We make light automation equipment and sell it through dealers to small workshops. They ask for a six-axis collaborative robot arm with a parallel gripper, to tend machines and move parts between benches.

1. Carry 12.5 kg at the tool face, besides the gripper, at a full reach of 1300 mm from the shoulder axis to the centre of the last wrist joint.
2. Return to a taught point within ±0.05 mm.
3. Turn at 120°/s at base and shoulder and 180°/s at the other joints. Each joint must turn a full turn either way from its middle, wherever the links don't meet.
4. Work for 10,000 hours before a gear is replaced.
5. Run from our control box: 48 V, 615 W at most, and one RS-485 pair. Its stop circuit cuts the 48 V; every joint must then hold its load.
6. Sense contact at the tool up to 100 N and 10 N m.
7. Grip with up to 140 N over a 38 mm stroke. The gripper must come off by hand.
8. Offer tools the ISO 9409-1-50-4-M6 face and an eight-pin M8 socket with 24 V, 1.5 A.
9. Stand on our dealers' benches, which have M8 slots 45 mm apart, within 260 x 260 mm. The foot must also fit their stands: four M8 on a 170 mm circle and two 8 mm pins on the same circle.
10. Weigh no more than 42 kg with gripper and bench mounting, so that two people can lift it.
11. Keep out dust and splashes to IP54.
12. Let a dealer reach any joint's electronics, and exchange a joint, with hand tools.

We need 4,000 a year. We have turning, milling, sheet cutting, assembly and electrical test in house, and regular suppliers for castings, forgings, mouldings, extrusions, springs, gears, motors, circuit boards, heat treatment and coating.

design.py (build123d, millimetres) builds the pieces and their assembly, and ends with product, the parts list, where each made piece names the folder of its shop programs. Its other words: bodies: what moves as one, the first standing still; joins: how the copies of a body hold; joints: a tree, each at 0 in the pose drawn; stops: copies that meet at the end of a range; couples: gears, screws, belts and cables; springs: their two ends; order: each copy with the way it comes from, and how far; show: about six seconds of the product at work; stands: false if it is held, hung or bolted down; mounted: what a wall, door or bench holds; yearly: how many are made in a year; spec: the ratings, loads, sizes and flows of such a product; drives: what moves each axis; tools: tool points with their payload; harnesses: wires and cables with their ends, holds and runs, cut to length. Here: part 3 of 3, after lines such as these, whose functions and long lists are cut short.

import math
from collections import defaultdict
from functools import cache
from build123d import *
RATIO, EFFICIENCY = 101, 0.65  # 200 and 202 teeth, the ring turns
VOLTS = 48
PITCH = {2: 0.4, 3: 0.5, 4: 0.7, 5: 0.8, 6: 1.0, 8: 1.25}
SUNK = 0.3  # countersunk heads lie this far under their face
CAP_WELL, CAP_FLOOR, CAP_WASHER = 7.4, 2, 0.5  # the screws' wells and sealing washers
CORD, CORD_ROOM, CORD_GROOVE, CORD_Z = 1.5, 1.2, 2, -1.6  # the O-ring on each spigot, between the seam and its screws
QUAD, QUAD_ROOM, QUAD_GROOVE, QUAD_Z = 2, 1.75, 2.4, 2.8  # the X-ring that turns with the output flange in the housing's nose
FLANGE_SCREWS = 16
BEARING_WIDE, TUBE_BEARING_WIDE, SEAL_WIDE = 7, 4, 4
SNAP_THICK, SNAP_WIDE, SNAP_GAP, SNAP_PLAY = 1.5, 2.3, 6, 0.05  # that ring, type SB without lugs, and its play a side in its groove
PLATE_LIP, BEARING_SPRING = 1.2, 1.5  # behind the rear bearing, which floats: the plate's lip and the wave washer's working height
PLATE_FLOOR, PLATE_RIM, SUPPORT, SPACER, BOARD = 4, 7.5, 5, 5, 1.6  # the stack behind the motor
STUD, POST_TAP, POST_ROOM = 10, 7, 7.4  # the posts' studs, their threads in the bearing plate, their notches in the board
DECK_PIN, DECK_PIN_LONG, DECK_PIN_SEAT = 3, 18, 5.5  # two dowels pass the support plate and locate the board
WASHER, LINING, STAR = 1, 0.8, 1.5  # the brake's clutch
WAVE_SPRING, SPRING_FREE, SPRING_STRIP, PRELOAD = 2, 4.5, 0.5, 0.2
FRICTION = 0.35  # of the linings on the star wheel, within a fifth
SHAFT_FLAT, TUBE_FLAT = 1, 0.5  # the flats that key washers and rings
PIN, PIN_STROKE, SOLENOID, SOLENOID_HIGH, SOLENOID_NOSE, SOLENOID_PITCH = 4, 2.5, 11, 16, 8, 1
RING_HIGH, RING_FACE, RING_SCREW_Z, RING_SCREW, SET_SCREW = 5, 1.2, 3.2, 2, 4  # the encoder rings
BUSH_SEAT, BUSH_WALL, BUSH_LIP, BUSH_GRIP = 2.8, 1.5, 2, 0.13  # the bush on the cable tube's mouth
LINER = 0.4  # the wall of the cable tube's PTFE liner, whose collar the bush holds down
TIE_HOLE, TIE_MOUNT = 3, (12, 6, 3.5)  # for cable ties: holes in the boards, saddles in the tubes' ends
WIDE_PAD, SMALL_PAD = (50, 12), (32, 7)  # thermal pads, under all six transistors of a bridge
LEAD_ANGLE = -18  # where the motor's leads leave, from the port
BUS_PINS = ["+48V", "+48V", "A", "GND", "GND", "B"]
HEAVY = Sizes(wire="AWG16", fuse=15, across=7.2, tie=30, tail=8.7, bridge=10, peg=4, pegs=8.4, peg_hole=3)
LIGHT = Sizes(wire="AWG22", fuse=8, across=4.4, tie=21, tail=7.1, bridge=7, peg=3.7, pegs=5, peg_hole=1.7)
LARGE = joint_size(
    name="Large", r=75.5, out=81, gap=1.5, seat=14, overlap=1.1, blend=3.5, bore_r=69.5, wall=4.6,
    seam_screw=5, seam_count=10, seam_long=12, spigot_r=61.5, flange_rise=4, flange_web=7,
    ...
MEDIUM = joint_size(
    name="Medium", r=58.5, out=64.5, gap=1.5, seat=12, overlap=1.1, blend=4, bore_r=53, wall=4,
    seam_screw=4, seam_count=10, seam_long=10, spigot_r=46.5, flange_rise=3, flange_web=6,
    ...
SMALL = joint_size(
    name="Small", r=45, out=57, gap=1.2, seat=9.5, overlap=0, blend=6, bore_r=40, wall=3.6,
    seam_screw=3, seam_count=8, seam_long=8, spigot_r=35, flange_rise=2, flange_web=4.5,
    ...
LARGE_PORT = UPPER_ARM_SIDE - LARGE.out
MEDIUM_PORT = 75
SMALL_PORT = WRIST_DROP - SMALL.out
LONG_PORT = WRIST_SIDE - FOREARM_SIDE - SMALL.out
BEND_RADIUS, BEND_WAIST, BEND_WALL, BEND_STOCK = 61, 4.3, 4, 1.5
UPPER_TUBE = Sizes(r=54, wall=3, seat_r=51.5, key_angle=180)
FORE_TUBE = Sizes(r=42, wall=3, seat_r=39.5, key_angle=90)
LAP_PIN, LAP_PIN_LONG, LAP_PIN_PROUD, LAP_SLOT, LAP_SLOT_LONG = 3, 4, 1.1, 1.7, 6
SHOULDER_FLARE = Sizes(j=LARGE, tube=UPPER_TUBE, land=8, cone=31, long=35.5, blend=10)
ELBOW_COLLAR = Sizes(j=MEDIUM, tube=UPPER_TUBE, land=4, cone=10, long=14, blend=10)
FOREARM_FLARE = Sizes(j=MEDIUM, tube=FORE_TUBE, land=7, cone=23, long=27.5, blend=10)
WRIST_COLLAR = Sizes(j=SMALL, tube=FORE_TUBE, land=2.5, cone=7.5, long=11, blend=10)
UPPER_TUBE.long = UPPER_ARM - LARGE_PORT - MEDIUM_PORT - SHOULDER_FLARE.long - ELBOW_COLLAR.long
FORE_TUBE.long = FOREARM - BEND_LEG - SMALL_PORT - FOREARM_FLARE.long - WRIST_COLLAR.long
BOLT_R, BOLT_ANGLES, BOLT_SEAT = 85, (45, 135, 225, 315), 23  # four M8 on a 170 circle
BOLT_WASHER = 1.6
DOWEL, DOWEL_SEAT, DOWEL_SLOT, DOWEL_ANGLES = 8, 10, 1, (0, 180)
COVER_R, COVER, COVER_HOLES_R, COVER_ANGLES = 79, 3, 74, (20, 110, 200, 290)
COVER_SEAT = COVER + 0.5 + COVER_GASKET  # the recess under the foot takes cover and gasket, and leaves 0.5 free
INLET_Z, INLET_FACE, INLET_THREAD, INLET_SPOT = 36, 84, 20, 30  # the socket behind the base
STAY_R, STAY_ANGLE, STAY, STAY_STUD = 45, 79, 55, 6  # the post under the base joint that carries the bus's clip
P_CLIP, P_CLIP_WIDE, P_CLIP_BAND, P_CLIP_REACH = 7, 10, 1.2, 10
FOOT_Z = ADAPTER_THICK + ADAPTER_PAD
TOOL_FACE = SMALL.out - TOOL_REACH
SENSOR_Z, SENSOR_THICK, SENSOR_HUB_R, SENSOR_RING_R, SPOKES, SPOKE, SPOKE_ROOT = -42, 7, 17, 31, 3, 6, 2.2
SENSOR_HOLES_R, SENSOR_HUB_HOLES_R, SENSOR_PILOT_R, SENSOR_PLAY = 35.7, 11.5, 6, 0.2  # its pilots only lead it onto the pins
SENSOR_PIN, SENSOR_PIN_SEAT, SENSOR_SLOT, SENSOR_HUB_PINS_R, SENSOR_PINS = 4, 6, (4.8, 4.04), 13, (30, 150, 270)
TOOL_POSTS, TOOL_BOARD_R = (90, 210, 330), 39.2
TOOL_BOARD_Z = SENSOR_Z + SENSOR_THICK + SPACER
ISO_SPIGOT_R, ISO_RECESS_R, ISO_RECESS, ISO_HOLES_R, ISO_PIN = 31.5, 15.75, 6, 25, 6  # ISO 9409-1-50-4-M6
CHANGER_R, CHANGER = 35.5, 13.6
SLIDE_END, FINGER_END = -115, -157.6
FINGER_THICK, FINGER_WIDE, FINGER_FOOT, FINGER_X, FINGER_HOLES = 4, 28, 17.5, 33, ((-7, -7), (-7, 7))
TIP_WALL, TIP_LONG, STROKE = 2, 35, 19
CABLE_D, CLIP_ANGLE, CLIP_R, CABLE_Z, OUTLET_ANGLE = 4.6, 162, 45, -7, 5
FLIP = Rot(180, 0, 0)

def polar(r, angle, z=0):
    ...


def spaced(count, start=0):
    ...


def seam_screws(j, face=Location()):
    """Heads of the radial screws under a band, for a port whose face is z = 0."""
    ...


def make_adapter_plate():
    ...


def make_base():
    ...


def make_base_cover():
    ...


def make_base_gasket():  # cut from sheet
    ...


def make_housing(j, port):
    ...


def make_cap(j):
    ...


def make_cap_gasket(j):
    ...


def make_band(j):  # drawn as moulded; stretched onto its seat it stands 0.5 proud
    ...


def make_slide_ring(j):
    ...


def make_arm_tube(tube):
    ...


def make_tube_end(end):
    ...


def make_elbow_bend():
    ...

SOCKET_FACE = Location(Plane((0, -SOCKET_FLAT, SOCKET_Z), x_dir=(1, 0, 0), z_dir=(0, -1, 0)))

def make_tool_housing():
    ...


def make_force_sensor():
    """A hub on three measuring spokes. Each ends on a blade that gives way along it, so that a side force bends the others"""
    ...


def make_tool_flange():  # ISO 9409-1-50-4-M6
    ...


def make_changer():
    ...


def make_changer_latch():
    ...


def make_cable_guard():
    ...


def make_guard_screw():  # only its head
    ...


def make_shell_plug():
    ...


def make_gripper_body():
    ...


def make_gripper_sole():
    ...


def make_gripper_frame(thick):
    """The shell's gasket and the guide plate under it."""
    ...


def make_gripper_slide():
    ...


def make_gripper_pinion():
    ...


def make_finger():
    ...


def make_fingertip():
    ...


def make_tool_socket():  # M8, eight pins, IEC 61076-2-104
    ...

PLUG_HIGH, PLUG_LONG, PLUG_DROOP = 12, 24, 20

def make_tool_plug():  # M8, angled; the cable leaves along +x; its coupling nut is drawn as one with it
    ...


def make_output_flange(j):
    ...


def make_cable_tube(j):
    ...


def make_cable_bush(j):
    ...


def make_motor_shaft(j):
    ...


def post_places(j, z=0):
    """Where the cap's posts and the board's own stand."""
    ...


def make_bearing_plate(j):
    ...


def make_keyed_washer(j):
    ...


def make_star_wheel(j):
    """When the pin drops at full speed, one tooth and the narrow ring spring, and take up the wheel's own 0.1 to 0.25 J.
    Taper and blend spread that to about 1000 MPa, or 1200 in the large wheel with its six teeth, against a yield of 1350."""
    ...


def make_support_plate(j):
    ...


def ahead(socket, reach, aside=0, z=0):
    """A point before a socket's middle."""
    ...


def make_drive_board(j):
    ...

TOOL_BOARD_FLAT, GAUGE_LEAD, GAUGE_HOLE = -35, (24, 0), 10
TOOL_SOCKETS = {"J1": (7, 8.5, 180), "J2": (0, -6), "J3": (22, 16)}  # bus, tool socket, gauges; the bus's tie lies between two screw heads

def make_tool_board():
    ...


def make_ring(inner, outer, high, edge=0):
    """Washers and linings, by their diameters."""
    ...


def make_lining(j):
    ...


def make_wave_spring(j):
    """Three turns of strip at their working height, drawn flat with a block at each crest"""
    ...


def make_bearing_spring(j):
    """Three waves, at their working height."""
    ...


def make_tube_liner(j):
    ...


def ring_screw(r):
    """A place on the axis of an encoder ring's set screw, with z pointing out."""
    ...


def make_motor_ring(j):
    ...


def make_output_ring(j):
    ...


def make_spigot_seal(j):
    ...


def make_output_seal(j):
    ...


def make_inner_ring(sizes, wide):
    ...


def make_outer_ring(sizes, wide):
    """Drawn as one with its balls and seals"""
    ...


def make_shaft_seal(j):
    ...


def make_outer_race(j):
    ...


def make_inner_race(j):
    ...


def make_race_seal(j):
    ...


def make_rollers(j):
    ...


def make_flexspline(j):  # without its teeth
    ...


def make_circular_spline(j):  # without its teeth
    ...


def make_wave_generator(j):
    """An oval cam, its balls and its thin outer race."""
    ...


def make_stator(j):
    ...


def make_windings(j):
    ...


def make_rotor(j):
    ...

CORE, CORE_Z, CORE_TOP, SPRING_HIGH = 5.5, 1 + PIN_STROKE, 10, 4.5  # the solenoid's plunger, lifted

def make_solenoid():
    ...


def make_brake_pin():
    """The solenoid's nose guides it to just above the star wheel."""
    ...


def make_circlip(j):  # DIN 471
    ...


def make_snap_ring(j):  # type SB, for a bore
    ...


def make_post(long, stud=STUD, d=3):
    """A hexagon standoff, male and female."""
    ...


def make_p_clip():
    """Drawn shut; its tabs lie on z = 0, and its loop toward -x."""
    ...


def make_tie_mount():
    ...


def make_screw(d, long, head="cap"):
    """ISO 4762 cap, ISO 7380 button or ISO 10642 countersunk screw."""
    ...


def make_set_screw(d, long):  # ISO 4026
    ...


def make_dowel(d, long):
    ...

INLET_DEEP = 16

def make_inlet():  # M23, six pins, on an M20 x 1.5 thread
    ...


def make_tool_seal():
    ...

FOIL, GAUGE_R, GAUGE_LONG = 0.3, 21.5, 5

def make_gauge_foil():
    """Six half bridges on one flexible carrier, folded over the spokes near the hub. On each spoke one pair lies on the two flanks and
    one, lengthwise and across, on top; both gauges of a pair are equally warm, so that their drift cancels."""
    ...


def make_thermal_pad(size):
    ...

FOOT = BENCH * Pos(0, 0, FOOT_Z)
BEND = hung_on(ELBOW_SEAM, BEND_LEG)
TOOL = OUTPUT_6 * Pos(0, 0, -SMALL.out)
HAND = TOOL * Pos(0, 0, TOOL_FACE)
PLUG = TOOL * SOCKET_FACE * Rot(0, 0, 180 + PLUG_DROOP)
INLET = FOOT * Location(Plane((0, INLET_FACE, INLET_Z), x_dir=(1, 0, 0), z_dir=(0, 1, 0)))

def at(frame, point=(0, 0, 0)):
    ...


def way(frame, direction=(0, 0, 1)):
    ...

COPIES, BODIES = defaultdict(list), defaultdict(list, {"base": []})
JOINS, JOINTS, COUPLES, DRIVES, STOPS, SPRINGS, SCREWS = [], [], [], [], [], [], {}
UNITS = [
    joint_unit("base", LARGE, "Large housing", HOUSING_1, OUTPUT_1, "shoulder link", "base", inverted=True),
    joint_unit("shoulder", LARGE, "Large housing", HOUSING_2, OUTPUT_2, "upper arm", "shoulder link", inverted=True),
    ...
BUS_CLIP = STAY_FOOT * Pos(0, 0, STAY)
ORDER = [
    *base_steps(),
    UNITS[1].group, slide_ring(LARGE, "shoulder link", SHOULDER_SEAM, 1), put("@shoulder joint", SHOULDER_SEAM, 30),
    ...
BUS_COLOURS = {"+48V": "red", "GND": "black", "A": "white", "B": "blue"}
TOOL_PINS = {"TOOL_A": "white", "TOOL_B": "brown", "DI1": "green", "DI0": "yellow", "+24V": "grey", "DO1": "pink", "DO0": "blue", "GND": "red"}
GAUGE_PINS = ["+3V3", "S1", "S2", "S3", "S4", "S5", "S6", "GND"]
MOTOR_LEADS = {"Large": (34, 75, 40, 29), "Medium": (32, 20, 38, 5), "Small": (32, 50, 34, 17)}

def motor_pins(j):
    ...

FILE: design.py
def socket(unit, ref, **more):
    return {"board": unit.board, "ref": ref, "out": way(unit.frame, polar(1, unit.j.sockets[ref][2])),
            "keyed": "each bus is tied down before its own socket, and reaches no other", **more}


def tie(board, frame, socket, size, z, onward):
    """A bus tied to a board before its socket; onward is 1 if it leaves the board there."""
    return {"tie": board, "at": at(frame, ahead(socket, size.tie, 0, z + size.across / 2 + 0.1)), "along": way(frame, polar(onward, socket[2]))}


def tied(unit, ref, onward, **more):
    return {**tie(unit.board, unit.frame, unit.j.sockets[ref], unit.j.buses[ref], unit.j.board_top, onward), **more}


def by_tube(unit):
    """From the tie before J1 in a slack half turn over the bridge, and down the cable tube."""
    j, size = unit.j, unit.j.buses["J1"]
    x, y, _ = ahead(j.sockets["J1"], size.tie)
    mouth, bend = j.bush_z + BUSH_LIP, 2.7 * size.across
    return [at(unit.frame, p) for p in ((0.8 * x, y + 0.55 * x, j.board_top + 1.3 * size.across), (0.25 * x, y + 0.6 * x, mouth + 0.5 * bend),
                                        (0, -bend, mouth + bend), (0, 0, mouth), (0, 0, j.gear_seat), (0, 0, j.dish_z - 2))]


def by_port(unit, port=0):
    """From J2 over the board's flat and down into the port."""
    j = unit.j
    across = j.buses["J2"].across
    points = [(j.board_flat + across / 2, 1, j.board_top + across / 3), (j.plate_r + 1.2 * across, 0, j.board_z / 2), (port - 10, 0, 1)]
    return [at(unit.frame, p) for p in points[:3 if port else 1]]


def coiled(unit, port):
    """From J2 of a wrist down into the port, and in a slack turn round its axis to the cable tube of the joint before."""
    x = (unit.j.plate_r + port) / 2 - 6
    return [*by_port(unit), *(at(unit.frame, p) for p in ((x + 3, -5, 23), (x + 4, -23, 15), (x, -28, -5), (x - 2, -11, -12), (x + 3, -2, -3)))]


def saddled(number, size, onward):
    """A bus tied to the saddle in a tube's end, while the tube is still open at both."""
    seat = COPIES["Tie mount"][number - 1]
    return {"tie": f"Tie mount-{number}", "at": at(seat, (0, 0, TIE_MOUNT[2] + size.across / 2 + 0.1)), "along": way(seat, (onward, 0, 0))}


def bus(name, after, start, end, via, size, amps, arrives="+48V", **holds):
    """A finished wire set; its plugs pass the cable tubes. Four fine-stranded power wires and the data pair, which has a twist of its own,
    lie loose side by side, straight at the middle of the joint's range, so that each spreads the turn over its whole free length."""
    wires, cores = [], []
    for pin, net in enumerate(BUS_PINS, 1):
        if net in ("A", "B"):
            cores.append([net, str(pin), str(pin), BUS_COLOURS[net], 0.05])
        else:
            label = f"+48V_ON>{arrives}" if net == "+48V" and "board" in start else net
            wires.append([label, f"from.{pin}", f"to.{pin}", f"{size.wire} {BUS_COLOURS[net]} silicone", amps / 2])
    run = ["from", *via, "to"]
    runs = [run]
    if "flare" in holds:  # along an arm's tube, where nothing turns, a braid keeps them together
        first, last = run.index("flare"), run.index("collar")
        runs = [run[:first + 1], {"via": run[first:last + 1], "cover": "braid"}, run[last:]]
    return {"name": name, "after": after, "ends": {"from": start, "to": end}, "wires": wires, "holds": holds, "runs": runs,
            "cables": [{"kind": "2x0.14 twisted pair of robot wire, ETFE", "d": 1.6, "from": "from", "to": "to", "cores": cores}]}

def joint_leads(unit):
    """A joint's motor, thermistor and brake leads."""
    j, frame = unit.j, unit.frame
    trunk, motor_long, sensor_long, plug_high = MOTOR_LEADS[j.name]
    z, top, (x, y, _) = j.stack_z + j.stack + j.winding / 2 + 0.5, j.board_top + plug_high, j.sockets["J3"]
    riser = polar(j.plate_r + j.r / 12, LEAD_ANGLE, j.deck_z)
    arch = [] if j is MEDIUM else [at(frame, ((x + riser[0]) / 2, (y + riser[1]) / 2, top + 0.5 * (riser[0] - x)))]
    motor = {"on": unit.windings, "by": "lead", "at": at(frame, polar(j.stator_r - j.stator_rim, LEAD_ANGLE, z)),
             "out": way(frame, polar(1, LEAD_ANGLE)), "row": way(frame, polar(1, LEAD_ANGLE + 90))}
    drive, heat = ({"board": unit.board, "ref": ref, "after": unit.last} for ref in ("J3", "J5"))
    if j is MEDIUM:
        drive["amps"] = 16  # the high-current build of its pluggable terminal
    coil_top, (bx, by, _) = j.deck_z + SOLENOID_HIGH, j.sockets["J4"]
    coil = {"on": unit.solenoid, "by": "lead", "at": at(frame, (0, j.pin_r, coil_top)), "out": way(frame), "row": way(frame, (0, 1, 0))}
    return [
        {"name": f"{unit.name} motor", "after": unit.windings, "ends": {"motor": motor, "drive": drive, "heat": heat},
         "holds": {"fork": {"at": at(frame, riser), "along": way(frame)}},
         "runs": [["motor", trunk, "fork", motor_long, *arch, "drive"], ["fork", sensor_long, "heat"]],
         "wires": [*([phase, f"motor.{k + 1}", f"drive.{pin}", f"{j.motor_wire} {colour} PTFE", j.motor_amps]
                     for k, (phase, pin, colour) in enumerate(zip("UVW", motor_pins(j), ("yellow", "green", "brown")))),
                   ["WINDING", "motor.4", "heat.1", "AWG26 white PTFE", 0.001], ["GND", "motor.5", "heat.2", "AWG26 black PTFE", 0.001]]},
        {"name": f"{unit.name} brake", "after": unit.last, "ends": {"coil": coil, "drive": {"board": unit.board, "ref": "J4"}},
         "runs": [["coil", 30, at(frame, (bx / 2, (j.pin_r + by) / 2, coil_top + 9)), "drive"]],
         "wires": [["+12V_ON", "coil.1", "drive.1", "AWG26 red silicone", 0.17], ["BRAKE", "coil.2", "drive.2", "AWG26 black silicone", 0.17]]},
    ]


def harnesses():
    one, two, three, four, five, six = UNITS
    inlet = {"on": "Base socket-1", "by": "lead", "at": at(INLET, (0, 0, -INLET_DEEP)), "out": way(INLET * FLIP), "row": way(INLET, (1, 0, 0))}
    stay = {"by": "Bus clip-1", "at": at(BUS_CLIP, (-P_CLIP_REACH, 0, P_CLIP / 2 + P_CLIP_BAND)), "along": way(INLET * FLIP)}
    corner = BEND_RADIUS * (1 - math.sqrt(0.5))
    tool_amps = {net: 1.5 if net in ("+24V", "GND") else 0.05 for net in TOOL_PINS}
    tool_top, in_tool = TOOL_BOARD_Z + BOARD, {"after": "Tool socket-1"}
    coil = [at(TOOL, (x, y, tool_top + high)) for x, y, high in ((12, -5, 13), (12, -24, 12), (-12, -26, 11), (-28, -5, 7))]
    outlet, clip, panel = HAND * Rot(0, 0, OUTLET_ANGLE), HAND * Rot(0, 0, CLIP_ANGLE), TOOL * SOCKET_FACE
    return [
        *[harness for unit in UNITS for harness in joint_leads(unit)],
        bus("base bus", "Bus clip-1", inlet, socket(one, "J1"),
            [25, "near", 355, at(FOOT, (0, 12, INLET_Z + 14)), *by_tube(one)[::-1], "far", HEAVY.tail], HEAVY, 12.8, near=stay, far=tied(one, "J1", -1)),
        bus("shoulder bus", "@shoulder joint", socket(one, "J2"), socket(two, "J1"),
            [HEAVY.tail, "near", 355, *by_port(one, LARGE_PORT), *by_tube(two)[::-1], "far", HEAVY.tail], HEAVY, 12.8,
            near=tied(one, "J2", 1), far=tied(two, "J1", -1)),
        bus("upper arm bus", "@Elbow collar", socket(two, "J2", after="@Upper arm tube"), socket(three, "J2", after="@elbow joint"),
            [HEAVY.tail, "near", 120, *by_port(two), "flare", 365, "collar", 90, *by_port(three)], HEAVY, 10, near=tied(two, "J2", 1, after="@Upper arm tube"),
            flare=saddled(1, HEAVY, 1), collar=saddled(2, HEAVY, -1)),
        bus("forearm bus", "@Wrist collar", socket(three, "J1", after="@Forearm tube"), socket(four, "J2", after="@wrist 1 joint"),
            [LIGHT.tail, "near", 365, *by_tube(three), at(BEND, (corner, 0, -corner)), "flare", 380, "collar", 80, *by_port(four), "far", LIGHT.tail], LIGHT, 5.5,
            near=tied(three, "J1", 1, after="@Forearm tube"), far=tied(four, "J2", -1, after="@wrist 1 joint"),
            flare=saddled(3, LIGHT, 1), collar=saddled(4, LIGHT, -1)),
        bus("wrist 1 bus", "@wrist 2 joint", socket(four, "J1"), socket(five, "J2"),
            [LIGHT.tail, "near", 300, *by_tube(four), *coiled(five, LONG_PORT)[::-1], "far", LIGHT.tail], LIGHT, 4,
            near=tied(four, "J1", 1), far=tied(five, "J2", -1)),
        bus("wrist 2 bus", "@wrist 3 joint", socket(five, "J1"), socket(six, "J2"),
            [LIGHT.tail, "near", 295, *by_tube(five), *coiled(six, SMALL_PORT)[::-1], "far", LIGHT.tail], LIGHT, 3,
            near=tied(five, "J1", 1), far=tied(six, "J2", -1)),
        bus("tool bus", "@tool end", socket(six, "J1"), {"board": "Tool board-1", "ref": "J1", "out": way(TOOL, (-1, 0, 0)), **in_tool},
            [LIGHT.tail, "near", 290, *by_tube(six), *coil, "far", LIGHT.tail],
            LIGHT, 0.9, "+48V_IN", near=tied(six, "J1", 1), far={**tie("Tool board-1", TOOL, TOOL_SOCKETS["J1"], LIGHT, tool_top, -1), **in_tool}),
        {"name": "gauges", "after": "Tool socket-1",
         "ends": {"foil": {"on": "Strain gauge foil-1", "by": "lead", "at": at(TOOL, (*GAUGE_LEAD, SENSOR_Z + SENSOR_THICK + FOIL)), "out": way(TOOL),
                           "row": way(TOOL, (1, 0, 0))}, "board": {"board": "Tool board-1", "ref": "J3"}},
         "runs": [["foil", 38, at(TOOL, (GAUGE_LEAD[0] - 1, TOOL_SOCKETS["J3"][1] / 2, TOOL_BOARD_Z + 17)), "board"]],
         "wires": [[net, f"foil.{k + 1}", f"board.{k + 1}", "AWG30 orange PTFE", 0.01] for k, net in enumerate(GAUGE_PINS)]},
        {"name": "tool socket", "after": "Tool socket-1",
         "ends": {"socket": {"on": "Tool socket-1", "by": "lead", "at": at(panel, (0, 0, -6)), "out": way(panel * FLIP), "row": way(panel, (1, 0, 0))},
                  "board": {"board": "Tool board-1", "ref": "J2", "fitted_in_place": True}},
         "runs": [["socket", 28, "board"]],
         "wires": [[net, f"socket.{k + 1}", f"board.{k + 1}", f"AWG26 {colour} PTFE", tool_amps[net]] for k, (net, colour) in enumerate(TOOL_PINS.items())]},
        {"name": "tool cable",
         "ends": {"plug": {"on": "Tool socket-1", "drawn": "Tool plug-1", "by": "M8 8", "at": at(PLUG, (PLUG_LONG, 0, PLUG_HIGH)), "out": way(PLUG, (1, 0, 0))},
                  "changer": {"on": "Quick changer-1", "by": "mould", "at": at(outlet, (CHANGER_R + 5, 8, CABLE_Z)), "out": way(outlet, (0.3, 1, 0))}},
         "holds": {"clip": {"by": "Changer cable guard-1", "at": at(clip, (CLIP_R, 0, CABLE_Z)), "along": way(clip, (0, -1, 0))}},
         "runs": [["plug", 99, at(HAND, polar(58, 205, 8)), "clip", 142, at(HAND, polar(53, 105, -2)), at(HAND, polar(61, 50, 0)), "changer"]],
         "cables": [{"kind": "8x0.14 robot cable", "d": CABLE_D, "from": "plug", "to": "changer",
                     "cores": [[net, str(k + 1), str(k + 1), colour, tool_amps[net]] for k, (net, colour) in enumerate(TOOL_PINS.items())]}]},
    ]


# ================================================================ parts list
GREY, BLUE, BRIGHT = "#5f6163 paint", "#7db2d1 plastic", "aluminium"


def made(material, finish, *names, threads=()):
    return {name: {"folder": name.lower().replace(" ", "_"), "material": material, "finish": finish, "threads": list(threads)} for name in names}


def bought(what, material, finish, grams, **more):
    return {"bought": what, "material": material, "finish": finish, "grams": round(grams, 1), **more}


def thread(d, start, end, pitch=None, male=False):
    return {"male": male, "d": d, "pitch": pitch or PITCH[d], "from": list(start), "to": list(end)}


def tapped(d, r, angles, start, end):
    return [thread(d, polar(r, a, start), polar(r, a, end)) for a in angles]


def seam_threads(j, face=Location()):
    return [thread(j.seam_screw, at(head, (0, 0, j.bore_r - j.seat_r + SUNK)), at(head, (0, 0, j.spigot_r - j.seat_r))) for head in seam_screws(j, face)]


def steel_grams(inner, outer, high):
    return math.pi / 4 * (outer**2 - inner**2) * high * 0.0078


def joint_pieces(j):
    n, stub, tracks = j.name, j.stub, f"axial, two tracks, {j.pole_pairs} pairs of {j.pole} poles"
    # Gears, motors, encoder rings, linings, wave springs, liners and solenoid are ordered to the arm maker's sizes
    gear = f"strain wave reducer size {j.gear}, high-torque hat type with crossed roller bearing, {2 * j.gear_r} across, {RATIO} to 1"
    motor = f"frameless torque motor {2 * j.stator_r:g} x {j.stack}, bore {j.rotor_bore}, {j.motor_torque} N m, wound for {VOLTS} V and {j.motor_rpm} rpm, with thermistor"
    pieces = {
        **made("aluminium 7075-T6", BRIGHT, f"{n} output flange", threads=seam_threads(j, Pos(0, 0, -j.out))
               + tapped(4, STAY_R, [STAY_ANGLE] * (j is LARGE), j.dish_z, j.gear_face)),
        **made("aluminium 7075-T6", BRIGHT, f"{n} cable tube"),
        **made("acetal (POM)", "white plastic", f"{n} cable bush"),
        **made("aluminium 6061-T6", BRIGHT, f"{n} bearing plate",
               threads=[thread(3, (x, y, z), (x, y, z - POST_TAP)) for x, y, z in post_places(j, j.support_z)]),
        **made("steel C45", "blackened steel", f"{n} motor shaft",
               threads=tapped(j.wave_screw, j.wave_holes_r, spaced(4), j.wave_top, j.wave_z + j.wave_screw_long + 1.5)),
        **made("aluminium 5052-H32", BRIGHT, f"{n} support plate", threads=[thread(SOLENOID_NOSE, (0, j.pin_r, SUPPORT), (0, j.pin_r, 0), SOLENOID_PITCH)]),
        **made("stainless spring steel 301", "steel", f"{n} keyed washer"),
        **made("stainless steel 420", "steel", f"{n} star wheel"),
        **made("FR4", "green plastic", f"{n} drive board"),
        **made("PC-ABS", BLUE, f"{n} cap"),
        **made("foam", "black rubber", f"{n} cap gasket"),
        **made("rubber NBR", "black rubber", f"{n} band"),
        **made("PTFE", "#d8dad8 plastic", f"{n} slide ring"),
        f"{n} flexspline": bought(gear, "alloy steel", "steel", 0.08 * j.gear_grams),
        f"{n} circular spline": bought(gear, "ductile iron", "steel", 0.18 * j.gear_grams),
        f"{n} wave generator": bought(gear, "bearing steel", "steel", 0.12 * j.gear_grams),
        f"{n} outer race": bought(gear, "bearing steel", "steel", 0.325 * j.gear_grams),
        f"{n} crossed rollers": bought(gear, "bearing steel", "chrome", 0.22 * j.roller**3),
        f"{n} race seal": bought(gear, "rubber NBR", "black rubber", 2),
        f"{n} inner race": bought(gear, "bearing steel", "steel", 0.92 * steel_grams(2 * j.pitch_r + 3, 2 * j.race_r, j.race_long),
                                  threads=tapped(j.gear_screw, j.spline_holes_r, spaced(FLANGE_SCREWS), j.race_z, j.race_z + 2 * j.gear_screw + 1)),
        f"{n} stator": bought(motor, "laminated silicon steel, wound", "steel", j.motor_grams[0]),
        f"{n} windings": bought(motor, "copper, potted", "copper", j.motor_grams[1]),
        f"{n} rotor": bought(motor, "steel ring with neodymium magnets", "nickel", j.motor_grams[2]),
        f"{n} shaft seal": bought(f"rotary shaft seal {j.front[0]} x {j.seal} x {SEAL_WIDE}, NBR", "rubber NBR", "black rubber", j.seal / 10),
        f"{n} output seal": bought(f"rotary X-ring {2 * (j.gear_r - QUAD)} x {QUAD}, NBR, greased", "rubber NBR", "black rubber", j.gear_r / 40),
        f"{n} spigot seal": bought(f"O-ring {2 * (j.bore_r - CORD):g} x {CORD}, NBR", "rubber NBR", "black rubber", j.bore_r / 75),
        f"{n} brake lining": bought(f"friction lining {j.lining_bore} x {2 * j.lining_r} x {LINING}, friction {FRICTION}", "phenolic friction material",
                                    "#6b5a45 plastic", 0.25 * steel_grams(j.lining_bore, 2 * j.lining_r, LINING)),
        f"{n} wave spring": bought(f"nested wave spring washer {stub} x {2 * j.lining_r}, {SPRING_FREE} free, {round(j.spring_force)} N at {WAVE_SPRING}",
                                   "spring steel", "steel", steel_grams(stub, 2 * j.lining_r, 1.2), flexible=True),
        f"{n} bearing spring": bought(f"wave spring washer {j.bearing_spring[1]:g} x {j.bearing_spring[0]:g} x {SPRING_STRIP}, {j.rear_free} free, "
                                      f"{j.rear_load} N at {BEARING_SPRING}", "spring steel", "steel", steel_grams(*j.bearing_spring, SPRING_STRIP), flexible=True),
        f"{n} tube liner": bought(f"PTFE sleeving {j.tube_bore} x {LINER}, {j.bush_z - j.tube_head:.0f} long, flared at one end", "PTFE", "white plastic",
                                  0.28 * steel_grams(j.tube_bore - 2 * LINER, j.tube_bore, j.bush_z - j.tube_head)),
        f"{n} circlip": bought(f"shaft circlip DIN 471 {stub} x {j.clip}", "spring steel", "blackened steel", steel_grams(stub, stub + 5, j.clip), flexible=True),
        f"{n} snap ring": bought(f"bore circlip without lugs, snap ring SB {j.front[1]} x {SNAP_THICK}", "spring steel", "blackened steel",
                                 steel_grams(j.snap_groove - 2 * SNAP_WIDE, j.snap_groove, SNAP_THICK), flexible=True),
        **{f"{n} {which} encoder ring": bought(f"magnetic encoder ring {2 * j.ring_r:g} x {seat:g} with a flat, {tracks}", "steel with a ferrite track",
                                               "blackened steel", 0.9 * steel_grams(seat, 2 * j.ring_r, RING_HIGH),
                                               threads=[thread(RING_SCREW, at(ring_screw(j.ring_r)), at(ring_screw(seat / 2 - flat)))])
           for which, seat, flat in (("motor", stub, SHAFT_FLAT), ("output", j.ring_seat, TUBE_FLAT))},
    }
    for where, (bore, outside), wide in (("front", j.front, BEARING_WIDE), ("rear", j.rear, j.rear_wide),
                                         ("tube", j.tube, TUBE_BEARING_WIDE), ("tail", j.tail, TUBE_BEARING_WIDE)):
        unit = f"thin section bearing {bore} x {outside} x {wide}, radial, sealed" + ", clearance C3" * (where in ("front", "rear"))
        for ring, share in (("inner", 0.25), ("outer", 0.45)):
            pieces[f"{n} {where} bearing {ring} ring"] = bought(unit, "bearing steel", "steel", share * steel_grams(bore, outside, wide))
    return pieces


def housing_piece(name, j):
    return made("aluminium A380", GREY, name, threads=tapped(j.gear_screw, j.gear_holes_r, spaced(12, 15), j.gear_seat, j.web_top)
                + tapped(3, j.boss_r, j.plate_angles, j.barrel_top, j.barrel_top - 9.5))


def post_piece(long, stud=STUD, d=3):
    return bought(f"hexagon standoff M{d} x {long}, male {stud} and female", "brass", "nickel", (0.2 * long + 0.5) * (d / 3)**2,
                  threads=[thread(d, (0, 0, 0), (0, 0, -stud), male=True), thread(d, (0, 0, long), (0, 0, long - min(long - 1, 8)))])


SOLENOID_UNIT = "tubular pull solenoid 12 V, 2 W, 11 x 16, stroke 2.5, with hardened 4 mm pin and return spring"
CHANGER_UNIT = "tool quick changer, ISO 9409-1-50-4-M6, with latch and lead"
GRIPPER_UNIT = "rack and pinion servo gripper, 24 V motor and gearbox, stroke 38, 140 N"
PIECES = {
    **joint_pieces(LARGE), **joint_pieces(MEDIUM), **joint_pieces(SMALL),
    **housing_piece("Large housing", LARGE), **housing_piece("Medium housing", MEDIUM),
    **housing_piece("Small housing", SMALL), **housing_piece("Long small housing", SMALL),
    **made("aluminium 6061-T6", "#16222e paint", "Adapter plate", threads=tapped(8, BOLT_R, BOLT_ANGLES, FOOT_Z, 0)),
    **made("aluminium 6061-T6", BRIGHT, "Base", threads=[*tapped(3, COVER_HOLES_R, COVER_ANGLES, COVER_SEAT, COVER_SEAT + 9),
                                                        thread(INLET_THREAD, (0, INLET_FACE, INLET_Z), (0, LARGE.bore_r, INLET_Z), 1.5)]),
    **made("aluminium 5052-H32", BRIGHT, "Base cover"),
    **made("rubber NBR", "black rubber", "Base gasket"),
    **made("aluminium 6063-T6", BRIGHT, "Upper arm tube", "Forearm tube", "Finger"),
    **made("aluminium 6061-T6", BRIGHT, "Shoulder flare", threads=seam_threads(LARGE)),
    **made("aluminium 6061-T6", BRIGHT, "Elbow collar", "Forearm flare", threads=seam_threads(MEDIUM)),
    **made("aluminium 6061-T6", BRIGHT, "Wrist collar", threads=seam_threads(SMALL)),
    **made("aluminium A356", GREY, "Elbow bend"),
    **made("aluminium 6061-T6", BRIGHT, "Tool housing", threads=[*tapped(3, SENSOR_HOLES_R, spaced(6), SENSOR_Z, SENSOR_Z - 6.5),
                                                                thread(8, at(SOCKET_FACE), at(SOCKET_FACE, (0, 0, -4)), 0.5)]),
    **made("aluminium 7075-T6", BRIGHT, "Force sensor", threads=tapped(3, SENSOR_HOLES_R, TOOL_POSTS, SENSOR_Z + SENSOR_THICK, SENSOR_Z)),
    **made("aluminium 7075-T6", BRIGHT, "Tool flange", threads=tapped(6, ISO_HOLES_R, spaced(4, 45), TOOL_FACE, TOOL_FACE + 10)
           + tapped(4, SENSOR_HUB_HOLES_R, spaced(6), SENSOR_Z, SENSOR_Z - 7)),
    **made("FR4", "green plastic", "Tool board"),
    **made("silicone", "black rubber", "Fingertip"),
    "Brake solenoid": bought(SOLENOID_UNIT, "steel, copper", "zinc steel", 8, threads=[thread(SOLENOID_NOSE, (0, 0, 0), (0, 0, -SUPPORT), SOLENOID_PITCH, male=True)]),
    "Brake pin": bought(SOLENOID_UNIT, "hardened steel", "steel", 1.4),
    "Brake spring": bought(SOLENOID_UNIT, "spring steel", "steel", 0.1, flexible=True),
    **{name: bought(f"self-adhesive thermal gap pad {long} x {wide} x {SPACER + 1}, very soft, 6 W/m K", "silicone", "#b8a0b0 plastic", 0.015 * long * wide)
       for name, (long, wide) in (("Thermal pad", WIDE_PAD), ("Small thermal pad", SMALL_PAD))},
    "Board post": post_piece(SPACER),
    **{f"Post M3x{long}": post_piece(long) for j in (LARGE, MEDIUM, SMALL) for long in j.posts.values()},
    "Clip post": post_piece(STAY, STAY_STUD, 4),
    "Bus clip": bought(f"nylon P-clip {P_CLIP} x {P_CLIP_WIDE}, for M4", "PA6", "black plastic", 0.8),
    "Tie mount": bought("cable tie saddle 12 x 6 x 3.5", "PA6", "white plastic", 0.25),
    "Deck dowel": {"bought": f"ISO2338 {DECK_PIN}x{DECK_PIN_LONG}"},
    "Lap pin": {"bought": f"ISO2338 {LAP_PIN}x{LAP_PIN_LONG}"},
    "Post M3x5": post_piece(SPACER, 6),
    "Base dowel": {"bought": "ISO2338 8x20"},
    "Base washer": {"bought": "ISO7089 M8", "finish": "zinc steel"},
    "Sealing washer": {"bought": "NYLON M3"},
    "Set screw M2x4": {"bought": "ISO4026 M2x4"},
    "Sensor dowel": {"bought": "ISO2338 4x10"},
    "Tool dowel": {"bought": "ISO2338 6x10"},
    "Tool seal": bought("O-ring 60 x 2, NBR", "rubber NBR", "black rubber", 0.7),
    "Base socket": bought("panel connector M23, 6 pins, 28 A, with its O-ring", "brass", "nickel", 70,
                          threads=[thread(INLET_THREAD, (0, 0, 0), (0, 0, -INLET_DEEP), 1.5, male=True)]),
    "Tool socket": bought("panel connector M8, 8 pins, with its O-ring", "brass", "nickel", 6,
                          threads=[thread(8, (0, 0, 0), (0, 0, -6), 0.5, male=True), thread(8, (0, 0, 2), (0, 0, 7), 1, male=True)]),
    "Tool plug": bought("angled plug M8, 8 pins, moulded on", "PA6", "#3f8fcf plastic", 8, threads=[thread(8, (0, 0, 2.5), (0, 0, 7), 1)]),
    "Strain gauge foil": bought("strain gauge foil, six half bridges, with leads", "polyimide", "#c88a2a plastic", 0.5),
    "Quick changer": bought(CHANGER_UNIT, "aluminium", BRIGHT, 55),
    "Changer latch": bought(CHANGER_UNIT, "steel", "#3f8fcf plastic", 10),
    "Changer cable guard": bought(CHANGER_UNIT, "PA6", "black plastic", 5),
    "Changer guard screw": bought(CHANGER_UNIT, "steel", "zinc steel", 0.1),
    "Gripper plug": bought(GRIPPER_UNIT, "PA6", "#d9d4bf plastic", 0.1),
    "Gripper body": bought(GRIPPER_UNIT, "aluminium", BRIGHT, 900),
    "Gripper pinion": bought(GRIPPER_UNIT, "steel", "steel", 10),
    "Gripper gasket": bought(GRIPPER_UNIT, "PA6", "black plastic", 8),
    "Gripper guide plate": bought(GRIPPER_UNIT, "aluminium", BRIGHT, 20),
    "Gripper sole": bought(GRIPPER_UNIT, "PA6", "black plastic", 25),
    "Gripper slide": bought(GRIPPER_UNIT, "steel", "blackened steel", 60,
                            threads=[thread(4, (FINGER_X + x, y, SLIDE_END), (FINGER_X + x, y, SLIDE_END + 9)) for x, y in FINGER_HOLES]),
    **SCREWS,
}


def copies(name, piece):
    return [frame * piece for frame in COPIES[name]]


if __name__ == "__main__":
    assembly = Compound(children=[
        *copies("Adapter plate", make_adapter_plate()),  # Adapter plate
        *copies("Base", make_base()),  # Base
        *copies("Base cover", make_base_cover()),  # Base cover
        *copies("Base gasket", make_base_gasket()),  # Base gasket
        *copies("Base socket", make_inlet()),  # Base socket
        *copies("Base dowel", make_dowel(DOWEL, 20)),  # Base dowel
        *copies("Large housing", make_housing(LARGE, LARGE_PORT)),  # Large housing
        *copies("Medium housing", make_housing(MEDIUM, MEDIUM_PORT)),  # Medium housing
        *copies("Small housing", make_housing(SMALL, SMALL_PORT)),  # Small housing
        *copies("Long small housing", make_housing(SMALL, LONG_PORT)),  # Long small housing
        *copies("Upper arm tube", make_arm_tube(UPPER_TUBE)),  # Upper arm tube
        *copies("Shoulder flare", make_tube_end(SHOULDER_FLARE)),  # Shoulder flare
        *copies("Elbow collar", make_tube_end(ELBOW_COLLAR)),  # Elbow collar
        *copies("Elbow bend", make_elbow_bend()),  # Elbow bend
        *copies("Forearm tube", make_arm_tube(FORE_TUBE)),  # Forearm tube
        *copies("Forearm flare", make_tube_end(FOREARM_FLARE)),  # Forearm flare
        *copies("Wrist collar", make_tube_end(WRIST_COLLAR)),  # Wrist collar
        *copies("Large cap", make_cap(LARGE)),  # Large cap
        *copies("Large cap gasket", make_cap_gasket(LARGE)),  # Large cap gasket
        *copies("Large band", make_band(LARGE)),  # Large band
        *copies("Large slide ring", make_slide_ring(LARGE)),  # Large slide ring
        *copies("Large output flange", make_output_flange(LARGE)),  # Large output flange
        *copies("Large cable tube", make_cable_tube(LARGE)),  # Large cable tube
        *copies("Large motor shaft", make_motor_shaft(LARGE)),  # Large motor shaft
        *copies("Large bearing plate", make_bearing_plate(LARGE)),  # Large bearing plate
        *copies("Large keyed washer", make_keyed_washer(LARGE)),  # Large keyed washer
        *copies("Large cable bush", make_cable_bush(LARGE)),  # Large cable bush
        *copies("Large star wheel", make_star_wheel(LARGE)),  # Large star wheel
        *copies("Large support plate", make_support_plate(LARGE)),  # Large support plate
        *copies("Large drive board", make_drive_board(LARGE)),  # Large drive board
        *copies("Large flexspline", make_flexspline(LARGE)),  # Large flexspline
        *copies("Large circular spline", make_circular_spline(LARGE)),  # Large circular spline
        *copies("Large wave generator", make_wave_generator(LARGE)),  # Large wave generator
        *copies("Large outer race", make_outer_race(LARGE)),  # Large outer race
        *copies("Large inner race", make_inner_race(LARGE)),  # Large inner race
        *copies("Large race seal", make_race_seal(LARGE)),  # Large race seal
        *copies("Large stator", make_stator(LARGE)),  # Large stator
        *copies("Large windings", make_windings(LARGE)),  # Large windings
        *copies("Large rotor", make_rotor(LARGE)),  # Large rotor
        *copies("Large shaft seal", make_shaft_seal(LARGE)),  # Large shaft seal
        *copies("Large circlip", make_circlip(LARGE)),  # Large circlip
        *copies("Large snap ring", make_snap_ring(LARGE)),  # Large snap ring
        *copies("Large crossed rollers", make_rollers(LARGE)),  # Large crossed rollers
        *copies("Large output seal", make_output_seal(LARGE)),  # Large output seal
        *copies("Large spigot seal", make_spigot_seal(LARGE)),  # Large spigot seal
        *copies("Large brake lining", make_lining(LARGE)),  # Large brake lining
        *copies("Large wave spring", make_wave_spring(LARGE)),  # Large wave spring
        *copies("Large motor encoder ring", make_motor_ring(LARGE)),  # Large motor encoder ring
        *copies("Large output encoder ring", make_output_ring(LARGE)),  # Large output encoder ring
        *copies("Large front bearing inner ring", make_inner_ring(LARGE.front, BEARING_WIDE)),  # Large front bearing inner ring
        *copies("Large front bearing outer ring", make_outer_ring(LARGE.front, BEARING_WIDE)),  # Large front bearing outer ring
        *copies("Large rear bearing inner ring", make_inner_ring(LARGE.rear, LARGE.rear_wide)),  # Large rear bearing inner ring
        *copies("Large rear bearing outer ring", make_outer_ring(LARGE.rear, LARGE.rear_wide)),  # Large rear bearing outer ring
        *copies("Large tube bearing inner ring", make_inner_ring(LARGE.tube, TUBE_BEARING_WIDE)),  # Large tube bearing inner ring
        *copies("Large tube bearing outer ring", make_outer_ring(LARGE.tube, TUBE_BEARING_WIDE)),  # Large tube bearing outer ring
        *copies("Large tail bearing inner ring", make_inner_ring(LARGE.tail, TUBE_BEARING_WIDE)),  # Large tail bearing inner ring
        *copies("Large tail bearing outer ring", make_outer_ring(LARGE.tail, TUBE_BEARING_WIDE)),  # Large tail bearing outer ring
        *copies("Large bearing spring", make_bearing_spring(LARGE)),  # Large bearing spring
        *copies("Large tube liner", make_tube_liner(LARGE)),  # Large tube liner
        *copies("Medium cap", make_cap(MEDIUM)),  # Medium cap
        *copies("Medium cap gasket", make_cap_gasket(MEDIUM)),  # Medium cap gasket
        *copies("Medium band", make_band(MEDIUM)),  # Medium band
        *copies("Medium slide ring", make_slide_ring(MEDIUM)),  # Medium slide ring
        *copies("Medium output flange", make_output_flange(MEDIUM)),  # Medium output flange
        *copies("Medium cable tube", make_cable_tube(MEDIUM)),  # Medium cable tube
        *copies("Medium motor shaft", make_motor_shaft(MEDIUM)),  # Medium motor shaft
        *copies("Medium bearing plate", make_bearing_plate(MEDIUM)),  # Medium bearing plate
        *copies("Medium keyed washer", make_keyed_washer(MEDIUM)),  # Medium keyed washer
        *copies("Medium cable bush", make_cable_bush(MEDIUM)),  # Medium cable bush
        *copies("Medium star wheel", make_star_wheel(MEDIUM)),  # Medium star wheel
        *copies("Medium support plate", make_support_plate(MEDIUM)),  # Medium support plate
        *copies("Medium drive board", make_drive_board(MEDIUM)),  # Medium drive board
        *copies("Medium flexspline", make_flexspline(MEDIUM)),  # Medium flexspline
        *copies("Medium circular spline", make_circular_spline(MEDIUM)),  # Medium circular spline
        *copies("Medium wave generator", make_wave_generator(MEDIUM)),  # Medium wave generator
        *copies("Medium outer race", make_outer_race(MEDIUM)),  # Medium outer race
        *copies("Medium inner race", make_inner_race(MEDIUM)),  # Medium inner race
        *copies("Medium race seal", make_race_seal(MEDIUM)),  # Medium race seal
        *copies("Medium stator", make_stator(MEDIUM)),  # Medium stator
        *copies("Medium windings", make_windings(MEDIUM)),  # Medium windings
        *copies("Medium rotor", make_rotor(MEDIUM)),  # Medium rotor
        *copies("Medium shaft seal", make_shaft_seal(MEDIUM)),  # Medium shaft seal
        *copies("Medium circlip", make_circlip(MEDIUM)),  # Medium circlip
        *copies("Medium snap ring", make_snap_ring(MEDIUM)),  # Medium snap ring
        *copies("Medium crossed rollers", make_rollers(MEDIUM)),  # Medium crossed rollers
        *copies("Medium output seal", make_output_seal(MEDIUM)),  # Medium output seal
        *copies("Medium spigot seal", make_spigot_seal(MEDIUM)),  # Medium spigot seal
        *copies("Medium brake lining", make_lining(MEDIUM)),  # Medium brake lining
        *copies("Medium wave spring", make_wave_spring(MEDIUM)),  # Medium wave spring
        *copies("Medium motor encoder ring", make_motor_ring(MEDIUM)),  # Medium motor encoder ring
        *copies("Medium output encoder ring", make_output_ring(MEDIUM)),  # Medium output encoder ring
        *copies("Medium front bearing inner ring", make_inner_ring(MEDIUM.front, BEARING_WIDE)),  # Medium front bearing inner ring
        *copies("Medium front bearing outer ring", make_outer_ring(MEDIUM.front, BEARING_WIDE)),  # Medium front bearing outer ring
        *copies("Medium rear bearing inner ring", make_inner_ring(MEDIUM.rear, MEDIUM.rear_wide)),  # Medium rear bearing inner ring
        *copies("Medium rear bearing outer ring", make_outer_ring(MEDIUM.rear, MEDIUM.rear_wide)),  # Medium rear bearing outer ring
        *copies("Medium tube bearing inner ring", make_inner_ring(MEDIUM.tube, TUBE_BEARING_WIDE)),  # Medium tube bearing inner ring
        *copies("Medium tube bearing outer ring", make_outer_ring(MEDIUM.tube, TUBE_BEARING_WIDE)),  # Medium tube bearing outer ring
        *copies("Medium tail bearing inner ring", make_inner_ring(MEDIUM.tail, TUBE_BEARING_WIDE)),  # Medium tail bearing inner ring
        *copies("Medium tail bearing outer ring", make_outer_ring(MEDIUM.tail, TUBE_BEARING_WIDE)),  # Medium tail bearing outer ring
        *copies("Medium bearing spring", make_bearing_spring(MEDIUM)),  # Medium bearing spring
        *copies("Medium tube liner", make_tube_liner(MEDIUM)),  # Medium tube liner
        *copies("Small cap", make_cap(SMALL)),  # Small cap
        *copies("Small cap gasket", make_cap_gasket(SMALL)),  # Small cap gasket
        *copies("Small band", make_band(SMALL)),  # Small band
        *copies("Small slide ring", make_slide_ring(SMALL)),  # Small slide ring
        *copies("Small output flange", make_output_flange(SMALL)),  # Small output flange
        *copies("Small cable tube", make_cable_tube(SMALL)),  # Small cable tube
        *copies("Small motor shaft", make_motor_shaft(SMALL)),  # Small motor shaft
        *copies("Small bearing plate", make_bearing_plate(SMALL)),  # Small bearing plate
        *copies("Small keyed washer", make_keyed_washer(SMALL)),  # Small keyed washer
        *copies("Small cable bush", make_cable_bush(SMALL)),  # Small cable bush
        *copies("Small star wheel", make_star_wheel(SMALL)),  # Small star wheel
        *copies("Small support plate", make_support_plate(SMALL)),  # Small support plate
        *copies("Small drive board", make_drive_board(SMALL)),  # Small drive board
        *copies("Small flexspline", make_flexspline(SMALL)),  # Small flexspline
        *copies("Small circular spline", make_circular_spline(SMALL)),  # Small circular spline
        *copies("Small wave generator", make_wave_generator(SMALL)),  # Small wave generator
        *copies("Small outer race", make_outer_race(SMALL)),  # Small outer race
        *copies("Small inner race", make_inner_race(SMALL)),  # Small inner race
        *copies("Small race seal", make_race_seal(SMALL)),  # Small race seal
        *copies("Small stator", make_stator(SMALL)),  # Small stator
        *copies("Small windings", make_windings(SMALL)),  # Small windings
        *copies("Small rotor", make_rotor(SMALL)),  # Small rotor
        *copies("Small shaft seal", make_shaft_seal(SMALL)),  # Small shaft seal
        *copies("Small circlip", make_circlip(SMALL)),  # Small circlip
        *copies("Small snap ring", make_snap_ring(SMALL)),  # Small snap ring
        *copies("Small crossed rollers", make_rollers(SMALL)),  # Small crossed rollers
        *copies("Small output seal", make_output_seal(SMALL)),  # Small output seal
        *copies("Small spigot seal", make_spigot_seal(SMALL)),  # Small spigot seal
        *copies("Small brake lining", make_lining(SMALL)),  # Small brake lining
        *copies("Small wave spring", make_wave_spring(SMALL)),  # Small wave spring
        *copies("Small motor encoder ring", make_motor_ring(SMALL)),  # Small motor encoder ring
        *copies("Small output encoder ring", make_output_ring(SMALL)),  # Small output encoder ring
        *copies("Small front bearing inner ring", make_inner_ring(SMALL.front, BEARING_WIDE)),  # Small front bearing inner ring
        *copies("Small front bearing outer ring", make_outer_ring(SMALL.front, BEARING_WIDE)),  # Small front bearing outer ring
        *copies("Small rear bearing inner ring", make_inner_ring(SMALL.rear, SMALL.rear_wide)),  # Small rear bearing inner ring

        *copies("Small rear bearing outer ring", make_outer_ring(SMALL.rear, SMALL.rear_wide)),  # Small rear bearing outer ring
        *copies("Small tube bearing inner ring", make_inner_ring(SMALL.tube, TUBE_BEARING_WIDE)),  # Small tube bearing inner ring
        *copies("Small tube bearing outer ring", make_outer_ring(SMALL.tube, TUBE_BEARING_WIDE)),  # Small tube bearing outer ring
        *copies("Small tail bearing inner ring", make_inner_ring(SMALL.tail, TUBE_BEARING_WIDE)),  # Small tail bearing inner ring
        *copies("Small tail bearing outer ring", make_outer_ring(SMALL.tail, TUBE_BEARING_WIDE)),  # Small tail bearing outer ring
        *copies("Small bearing spring", make_bearing_spring(SMALL)),  # Small bearing spring
        *copies("Small tube liner", make_tube_liner(SMALL)),  # Small tube liner
        *copies("Brake solenoid", make_solenoid()),  # Brake solenoid
        *copies("Brake pin", make_brake_pin()),  # Brake pin
        *copies("Brake spring", make_ring(3.6, 4.4, SPRING_HIGH)),  # Brake spring
        *copies("Thermal pad", make_thermal_pad(WIDE_PAD)),  # Thermal pad
        *copies("Small thermal pad", make_thermal_pad(SMALL_PAD)),  # Small thermal pad
        *copies("Board post", make_post(SPACER)),  # Board post
        *copies("Post M3x5", make_post(SPACER, 6)),  # Post M3x5
        *copies("Post M3x10", make_post(10)),  # Post M3x10
        *copies("Post M3x20", make_post(20)),  # Post M3x20
        *copies("Post M3x25", make_post(25)),  # Post M3x25
        *copies("Post M3x40", make_post(40)),  # Post M3x40
        *copies("Post M3x50", make_post(50)),  # Post M3x50
        *copies("Clip post", make_post(STAY, STAY_STUD, 4)),  # Clip post
        *copies("Bus clip", make_p_clip()),  # Bus clip
        *copies("Tie mount", make_tie_mount()),  # Tie mount
        *copies("Deck dowel", make_dowel(DECK_PIN, DECK_PIN_LONG)),  # Deck dowel
        *copies("Lap pin", make_dowel(LAP_PIN, LAP_PIN_LONG)),  # Lap pin
        *copies("Tool housing", make_tool_housing()),  # Tool housing
        *copies("Force sensor", make_force_sensor()),  # Force sensor
        *copies("Tool flange", make_tool_flange()),  # Tool flange
        *copies("Tool seal", make_tool_seal()),  # Tool seal
        *copies("Tool board", make_tool_board()),  # Tool board
        *copies("Tool socket", make_tool_socket()),  # Tool socket
        *copies("Tool plug", make_tool_plug()),  # Tool plug
        *copies("Changer latch", make_changer_latch()),  # Changer latch
        *copies("Gripper body", make_gripper_body()),  # Gripper body
        *copies("Gripper plug", make_shell_plug()),  # Gripper plug
        *copies("Changer guard screw", make_guard_screw()),  # Changer guard screw
        *copies("Gripper sole", make_gripper_sole()),  # Gripper sole
        *copies("Gripper pinion", make_gripper_pinion()),  # Gripper pinion
        *copies("Gripper slide", make_gripper_slide()),  # Gripper slide
        *copies("Finger", make_finger()),  # Finger
        *copies("Fingertip", make_fingertip()),  # Fingertip
        *copies("Strain gauge foil", make_gauge_foil()),  # Strain gauge foil
        *copies("Base washer", make_ring(8.4, 16, BOLT_WASHER)),  # Base washer
        *copies("Sealing washer", make_ring(3.2, 7, CAP_WASHER)),  # Sealing washer
        *copies("Set screw M2x4", make_set_screw(RING_SCREW, SET_SCREW)),  # Set screw M2x4
        *copies("Sensor dowel", make_dowel(SENSOR_PIN, 10)),  # Sensor dowel
        *copies("Tool dowel", make_dowel(ISO_PIN, 10)),  # Tool dowel
        *copies("Quick changer", make_changer()),  # Quick changer
        *copies("Changer cable guard", make_cable_guard()),  # Changer cable guard
        *copies("Gripper gasket", make_gripper_frame(2)),  # Gripper gasket
        *copies("Gripper guide plate", make_gripper_frame(2)),  # Gripper guide plate
        *copies("Cap screw M2x12", make_screw(2, 12)),  # Cap screw M2x12
        *copies("Cap screw M3x12", make_screw(3, 12)),  # Cap screw M3x12
        *copies("Cap screw M3x16", make_screw(3, 16)),  # Cap screw M3x16
        *copies("Cap screw M3x20", make_screw(3, 20)),  # Cap screw M3x20
        *copies("Cap screw M3x25", make_screw(3, 25)),  # Cap screw M3x25
        *copies("Cap screw M4x10", make_screw(4, 10)),  # Cap screw M4x10
        *copies("Cap screw M4x12", make_screw(4, 12)),  # Cap screw M4x12
        *copies("Cap screw M4x20", make_screw(4, 20)),  # Cap screw M4x20
        *copies("Cap screw M4x25", make_screw(4, 25)),  # Cap screw M4x25
        *copies("Cap screw M4x30", make_screw(4, 30)),  # Cap screw M4x30
        *copies("Cap screw M5x30", make_screw(5, 30)),  # Cap screw M5x30
        *copies("Cap screw M5x35", make_screw(5, 35)),  # Cap screw M5x35
        *copies("Cap screw M6x12", make_screw(6, 12)),  # Cap screw M6x12
        *copies("Cap screw M8x40", make_screw(8, 40)),  # Cap screw M8x40
        *copies("Button screw M3x5", make_screw(3, 5, "button")),  # Button screw M3x5
        *copies("Button screw M3x8", make_screw(3, 8, "button")),  # Button screw M3x8
        *copies("Button screw M4x8", make_screw(4, 8, "button")),  # Button screw M4x8
        *copies("Countersunk screw M3x8", make_screw(3, 8, "sunk")),  # Countersunk screw M3x8
        *copies("Countersunk screw M3x10", make_screw(3, 10, "sunk")),  # Countersunk screw M3x10
        *copies("Countersunk screw M4x10", make_screw(4, 10, "sunk")),  # Countersunk screw M4x10
        *copies("Countersunk screw M5x12", make_screw(5, 12, "sunk")),  # Countersunk screw M5x12
    ])

product = {
    "name": "Six-axis collaborative arm, 1300 mm reach, with parallel gripper",
    "yearly": 4000,
    "pieces": PIECES,
    "bodies": dict(BODIES),
    "joins": JOINS,
    "joints": JOINTS,
    "stops": STOPS,
    "couples": COUPLES,
    "springs": SPRINGS,
    "drives": DRIVES,
    "tools": [{"on": "Tool flange-1", "at": at(HAND), "payload_kg": 12.5}],
    "order": ORDER,
    "harnesses": harnesses(),
    "show": [
        {"move": {"finger": STROKE}, "seconds": 0.5},
        {"move": {"shoulder": -45, "elbow": -15, "wrist 1": -60}, "seconds": 1.2},
        {"move": {"base": 80, "wrist 2": -45, "wrist 3": 120}, "seconds": 1.3},
        {"move": {"shoulder": -20, "elbow": -35, "wrist 1": -55, "wrist 2": 0}, "seconds": 1},
        {"move": {"finger": 0}, "seconds": 0.5},
        {"move": {"base": 0, "shoulder": -35, "elbow": -10, "wrist 1": -45, "wrist 3": 0}, "seconds": 1.3},
        {"move": {"shoulder": 0, "elbow": 0, "wrist 1": 0}, "seconds": 1},
    ],
    "stands": False,
    "mounted": ["Adapter plate-1"],  # the bench and the four M8 screws into its slots are left out
    "spec": {"grams": 35300, "volts": VOLTS, "watts": 350, "ip": 54, "mates": [["Base-1", "PCD 170"], ["Tool flange-1", "PCD 50"]],
             "loads": [{"on": "Tool flange-1", "newtons": 125, "way": [0, 0, -1], "at": at(HAND)}]},
}
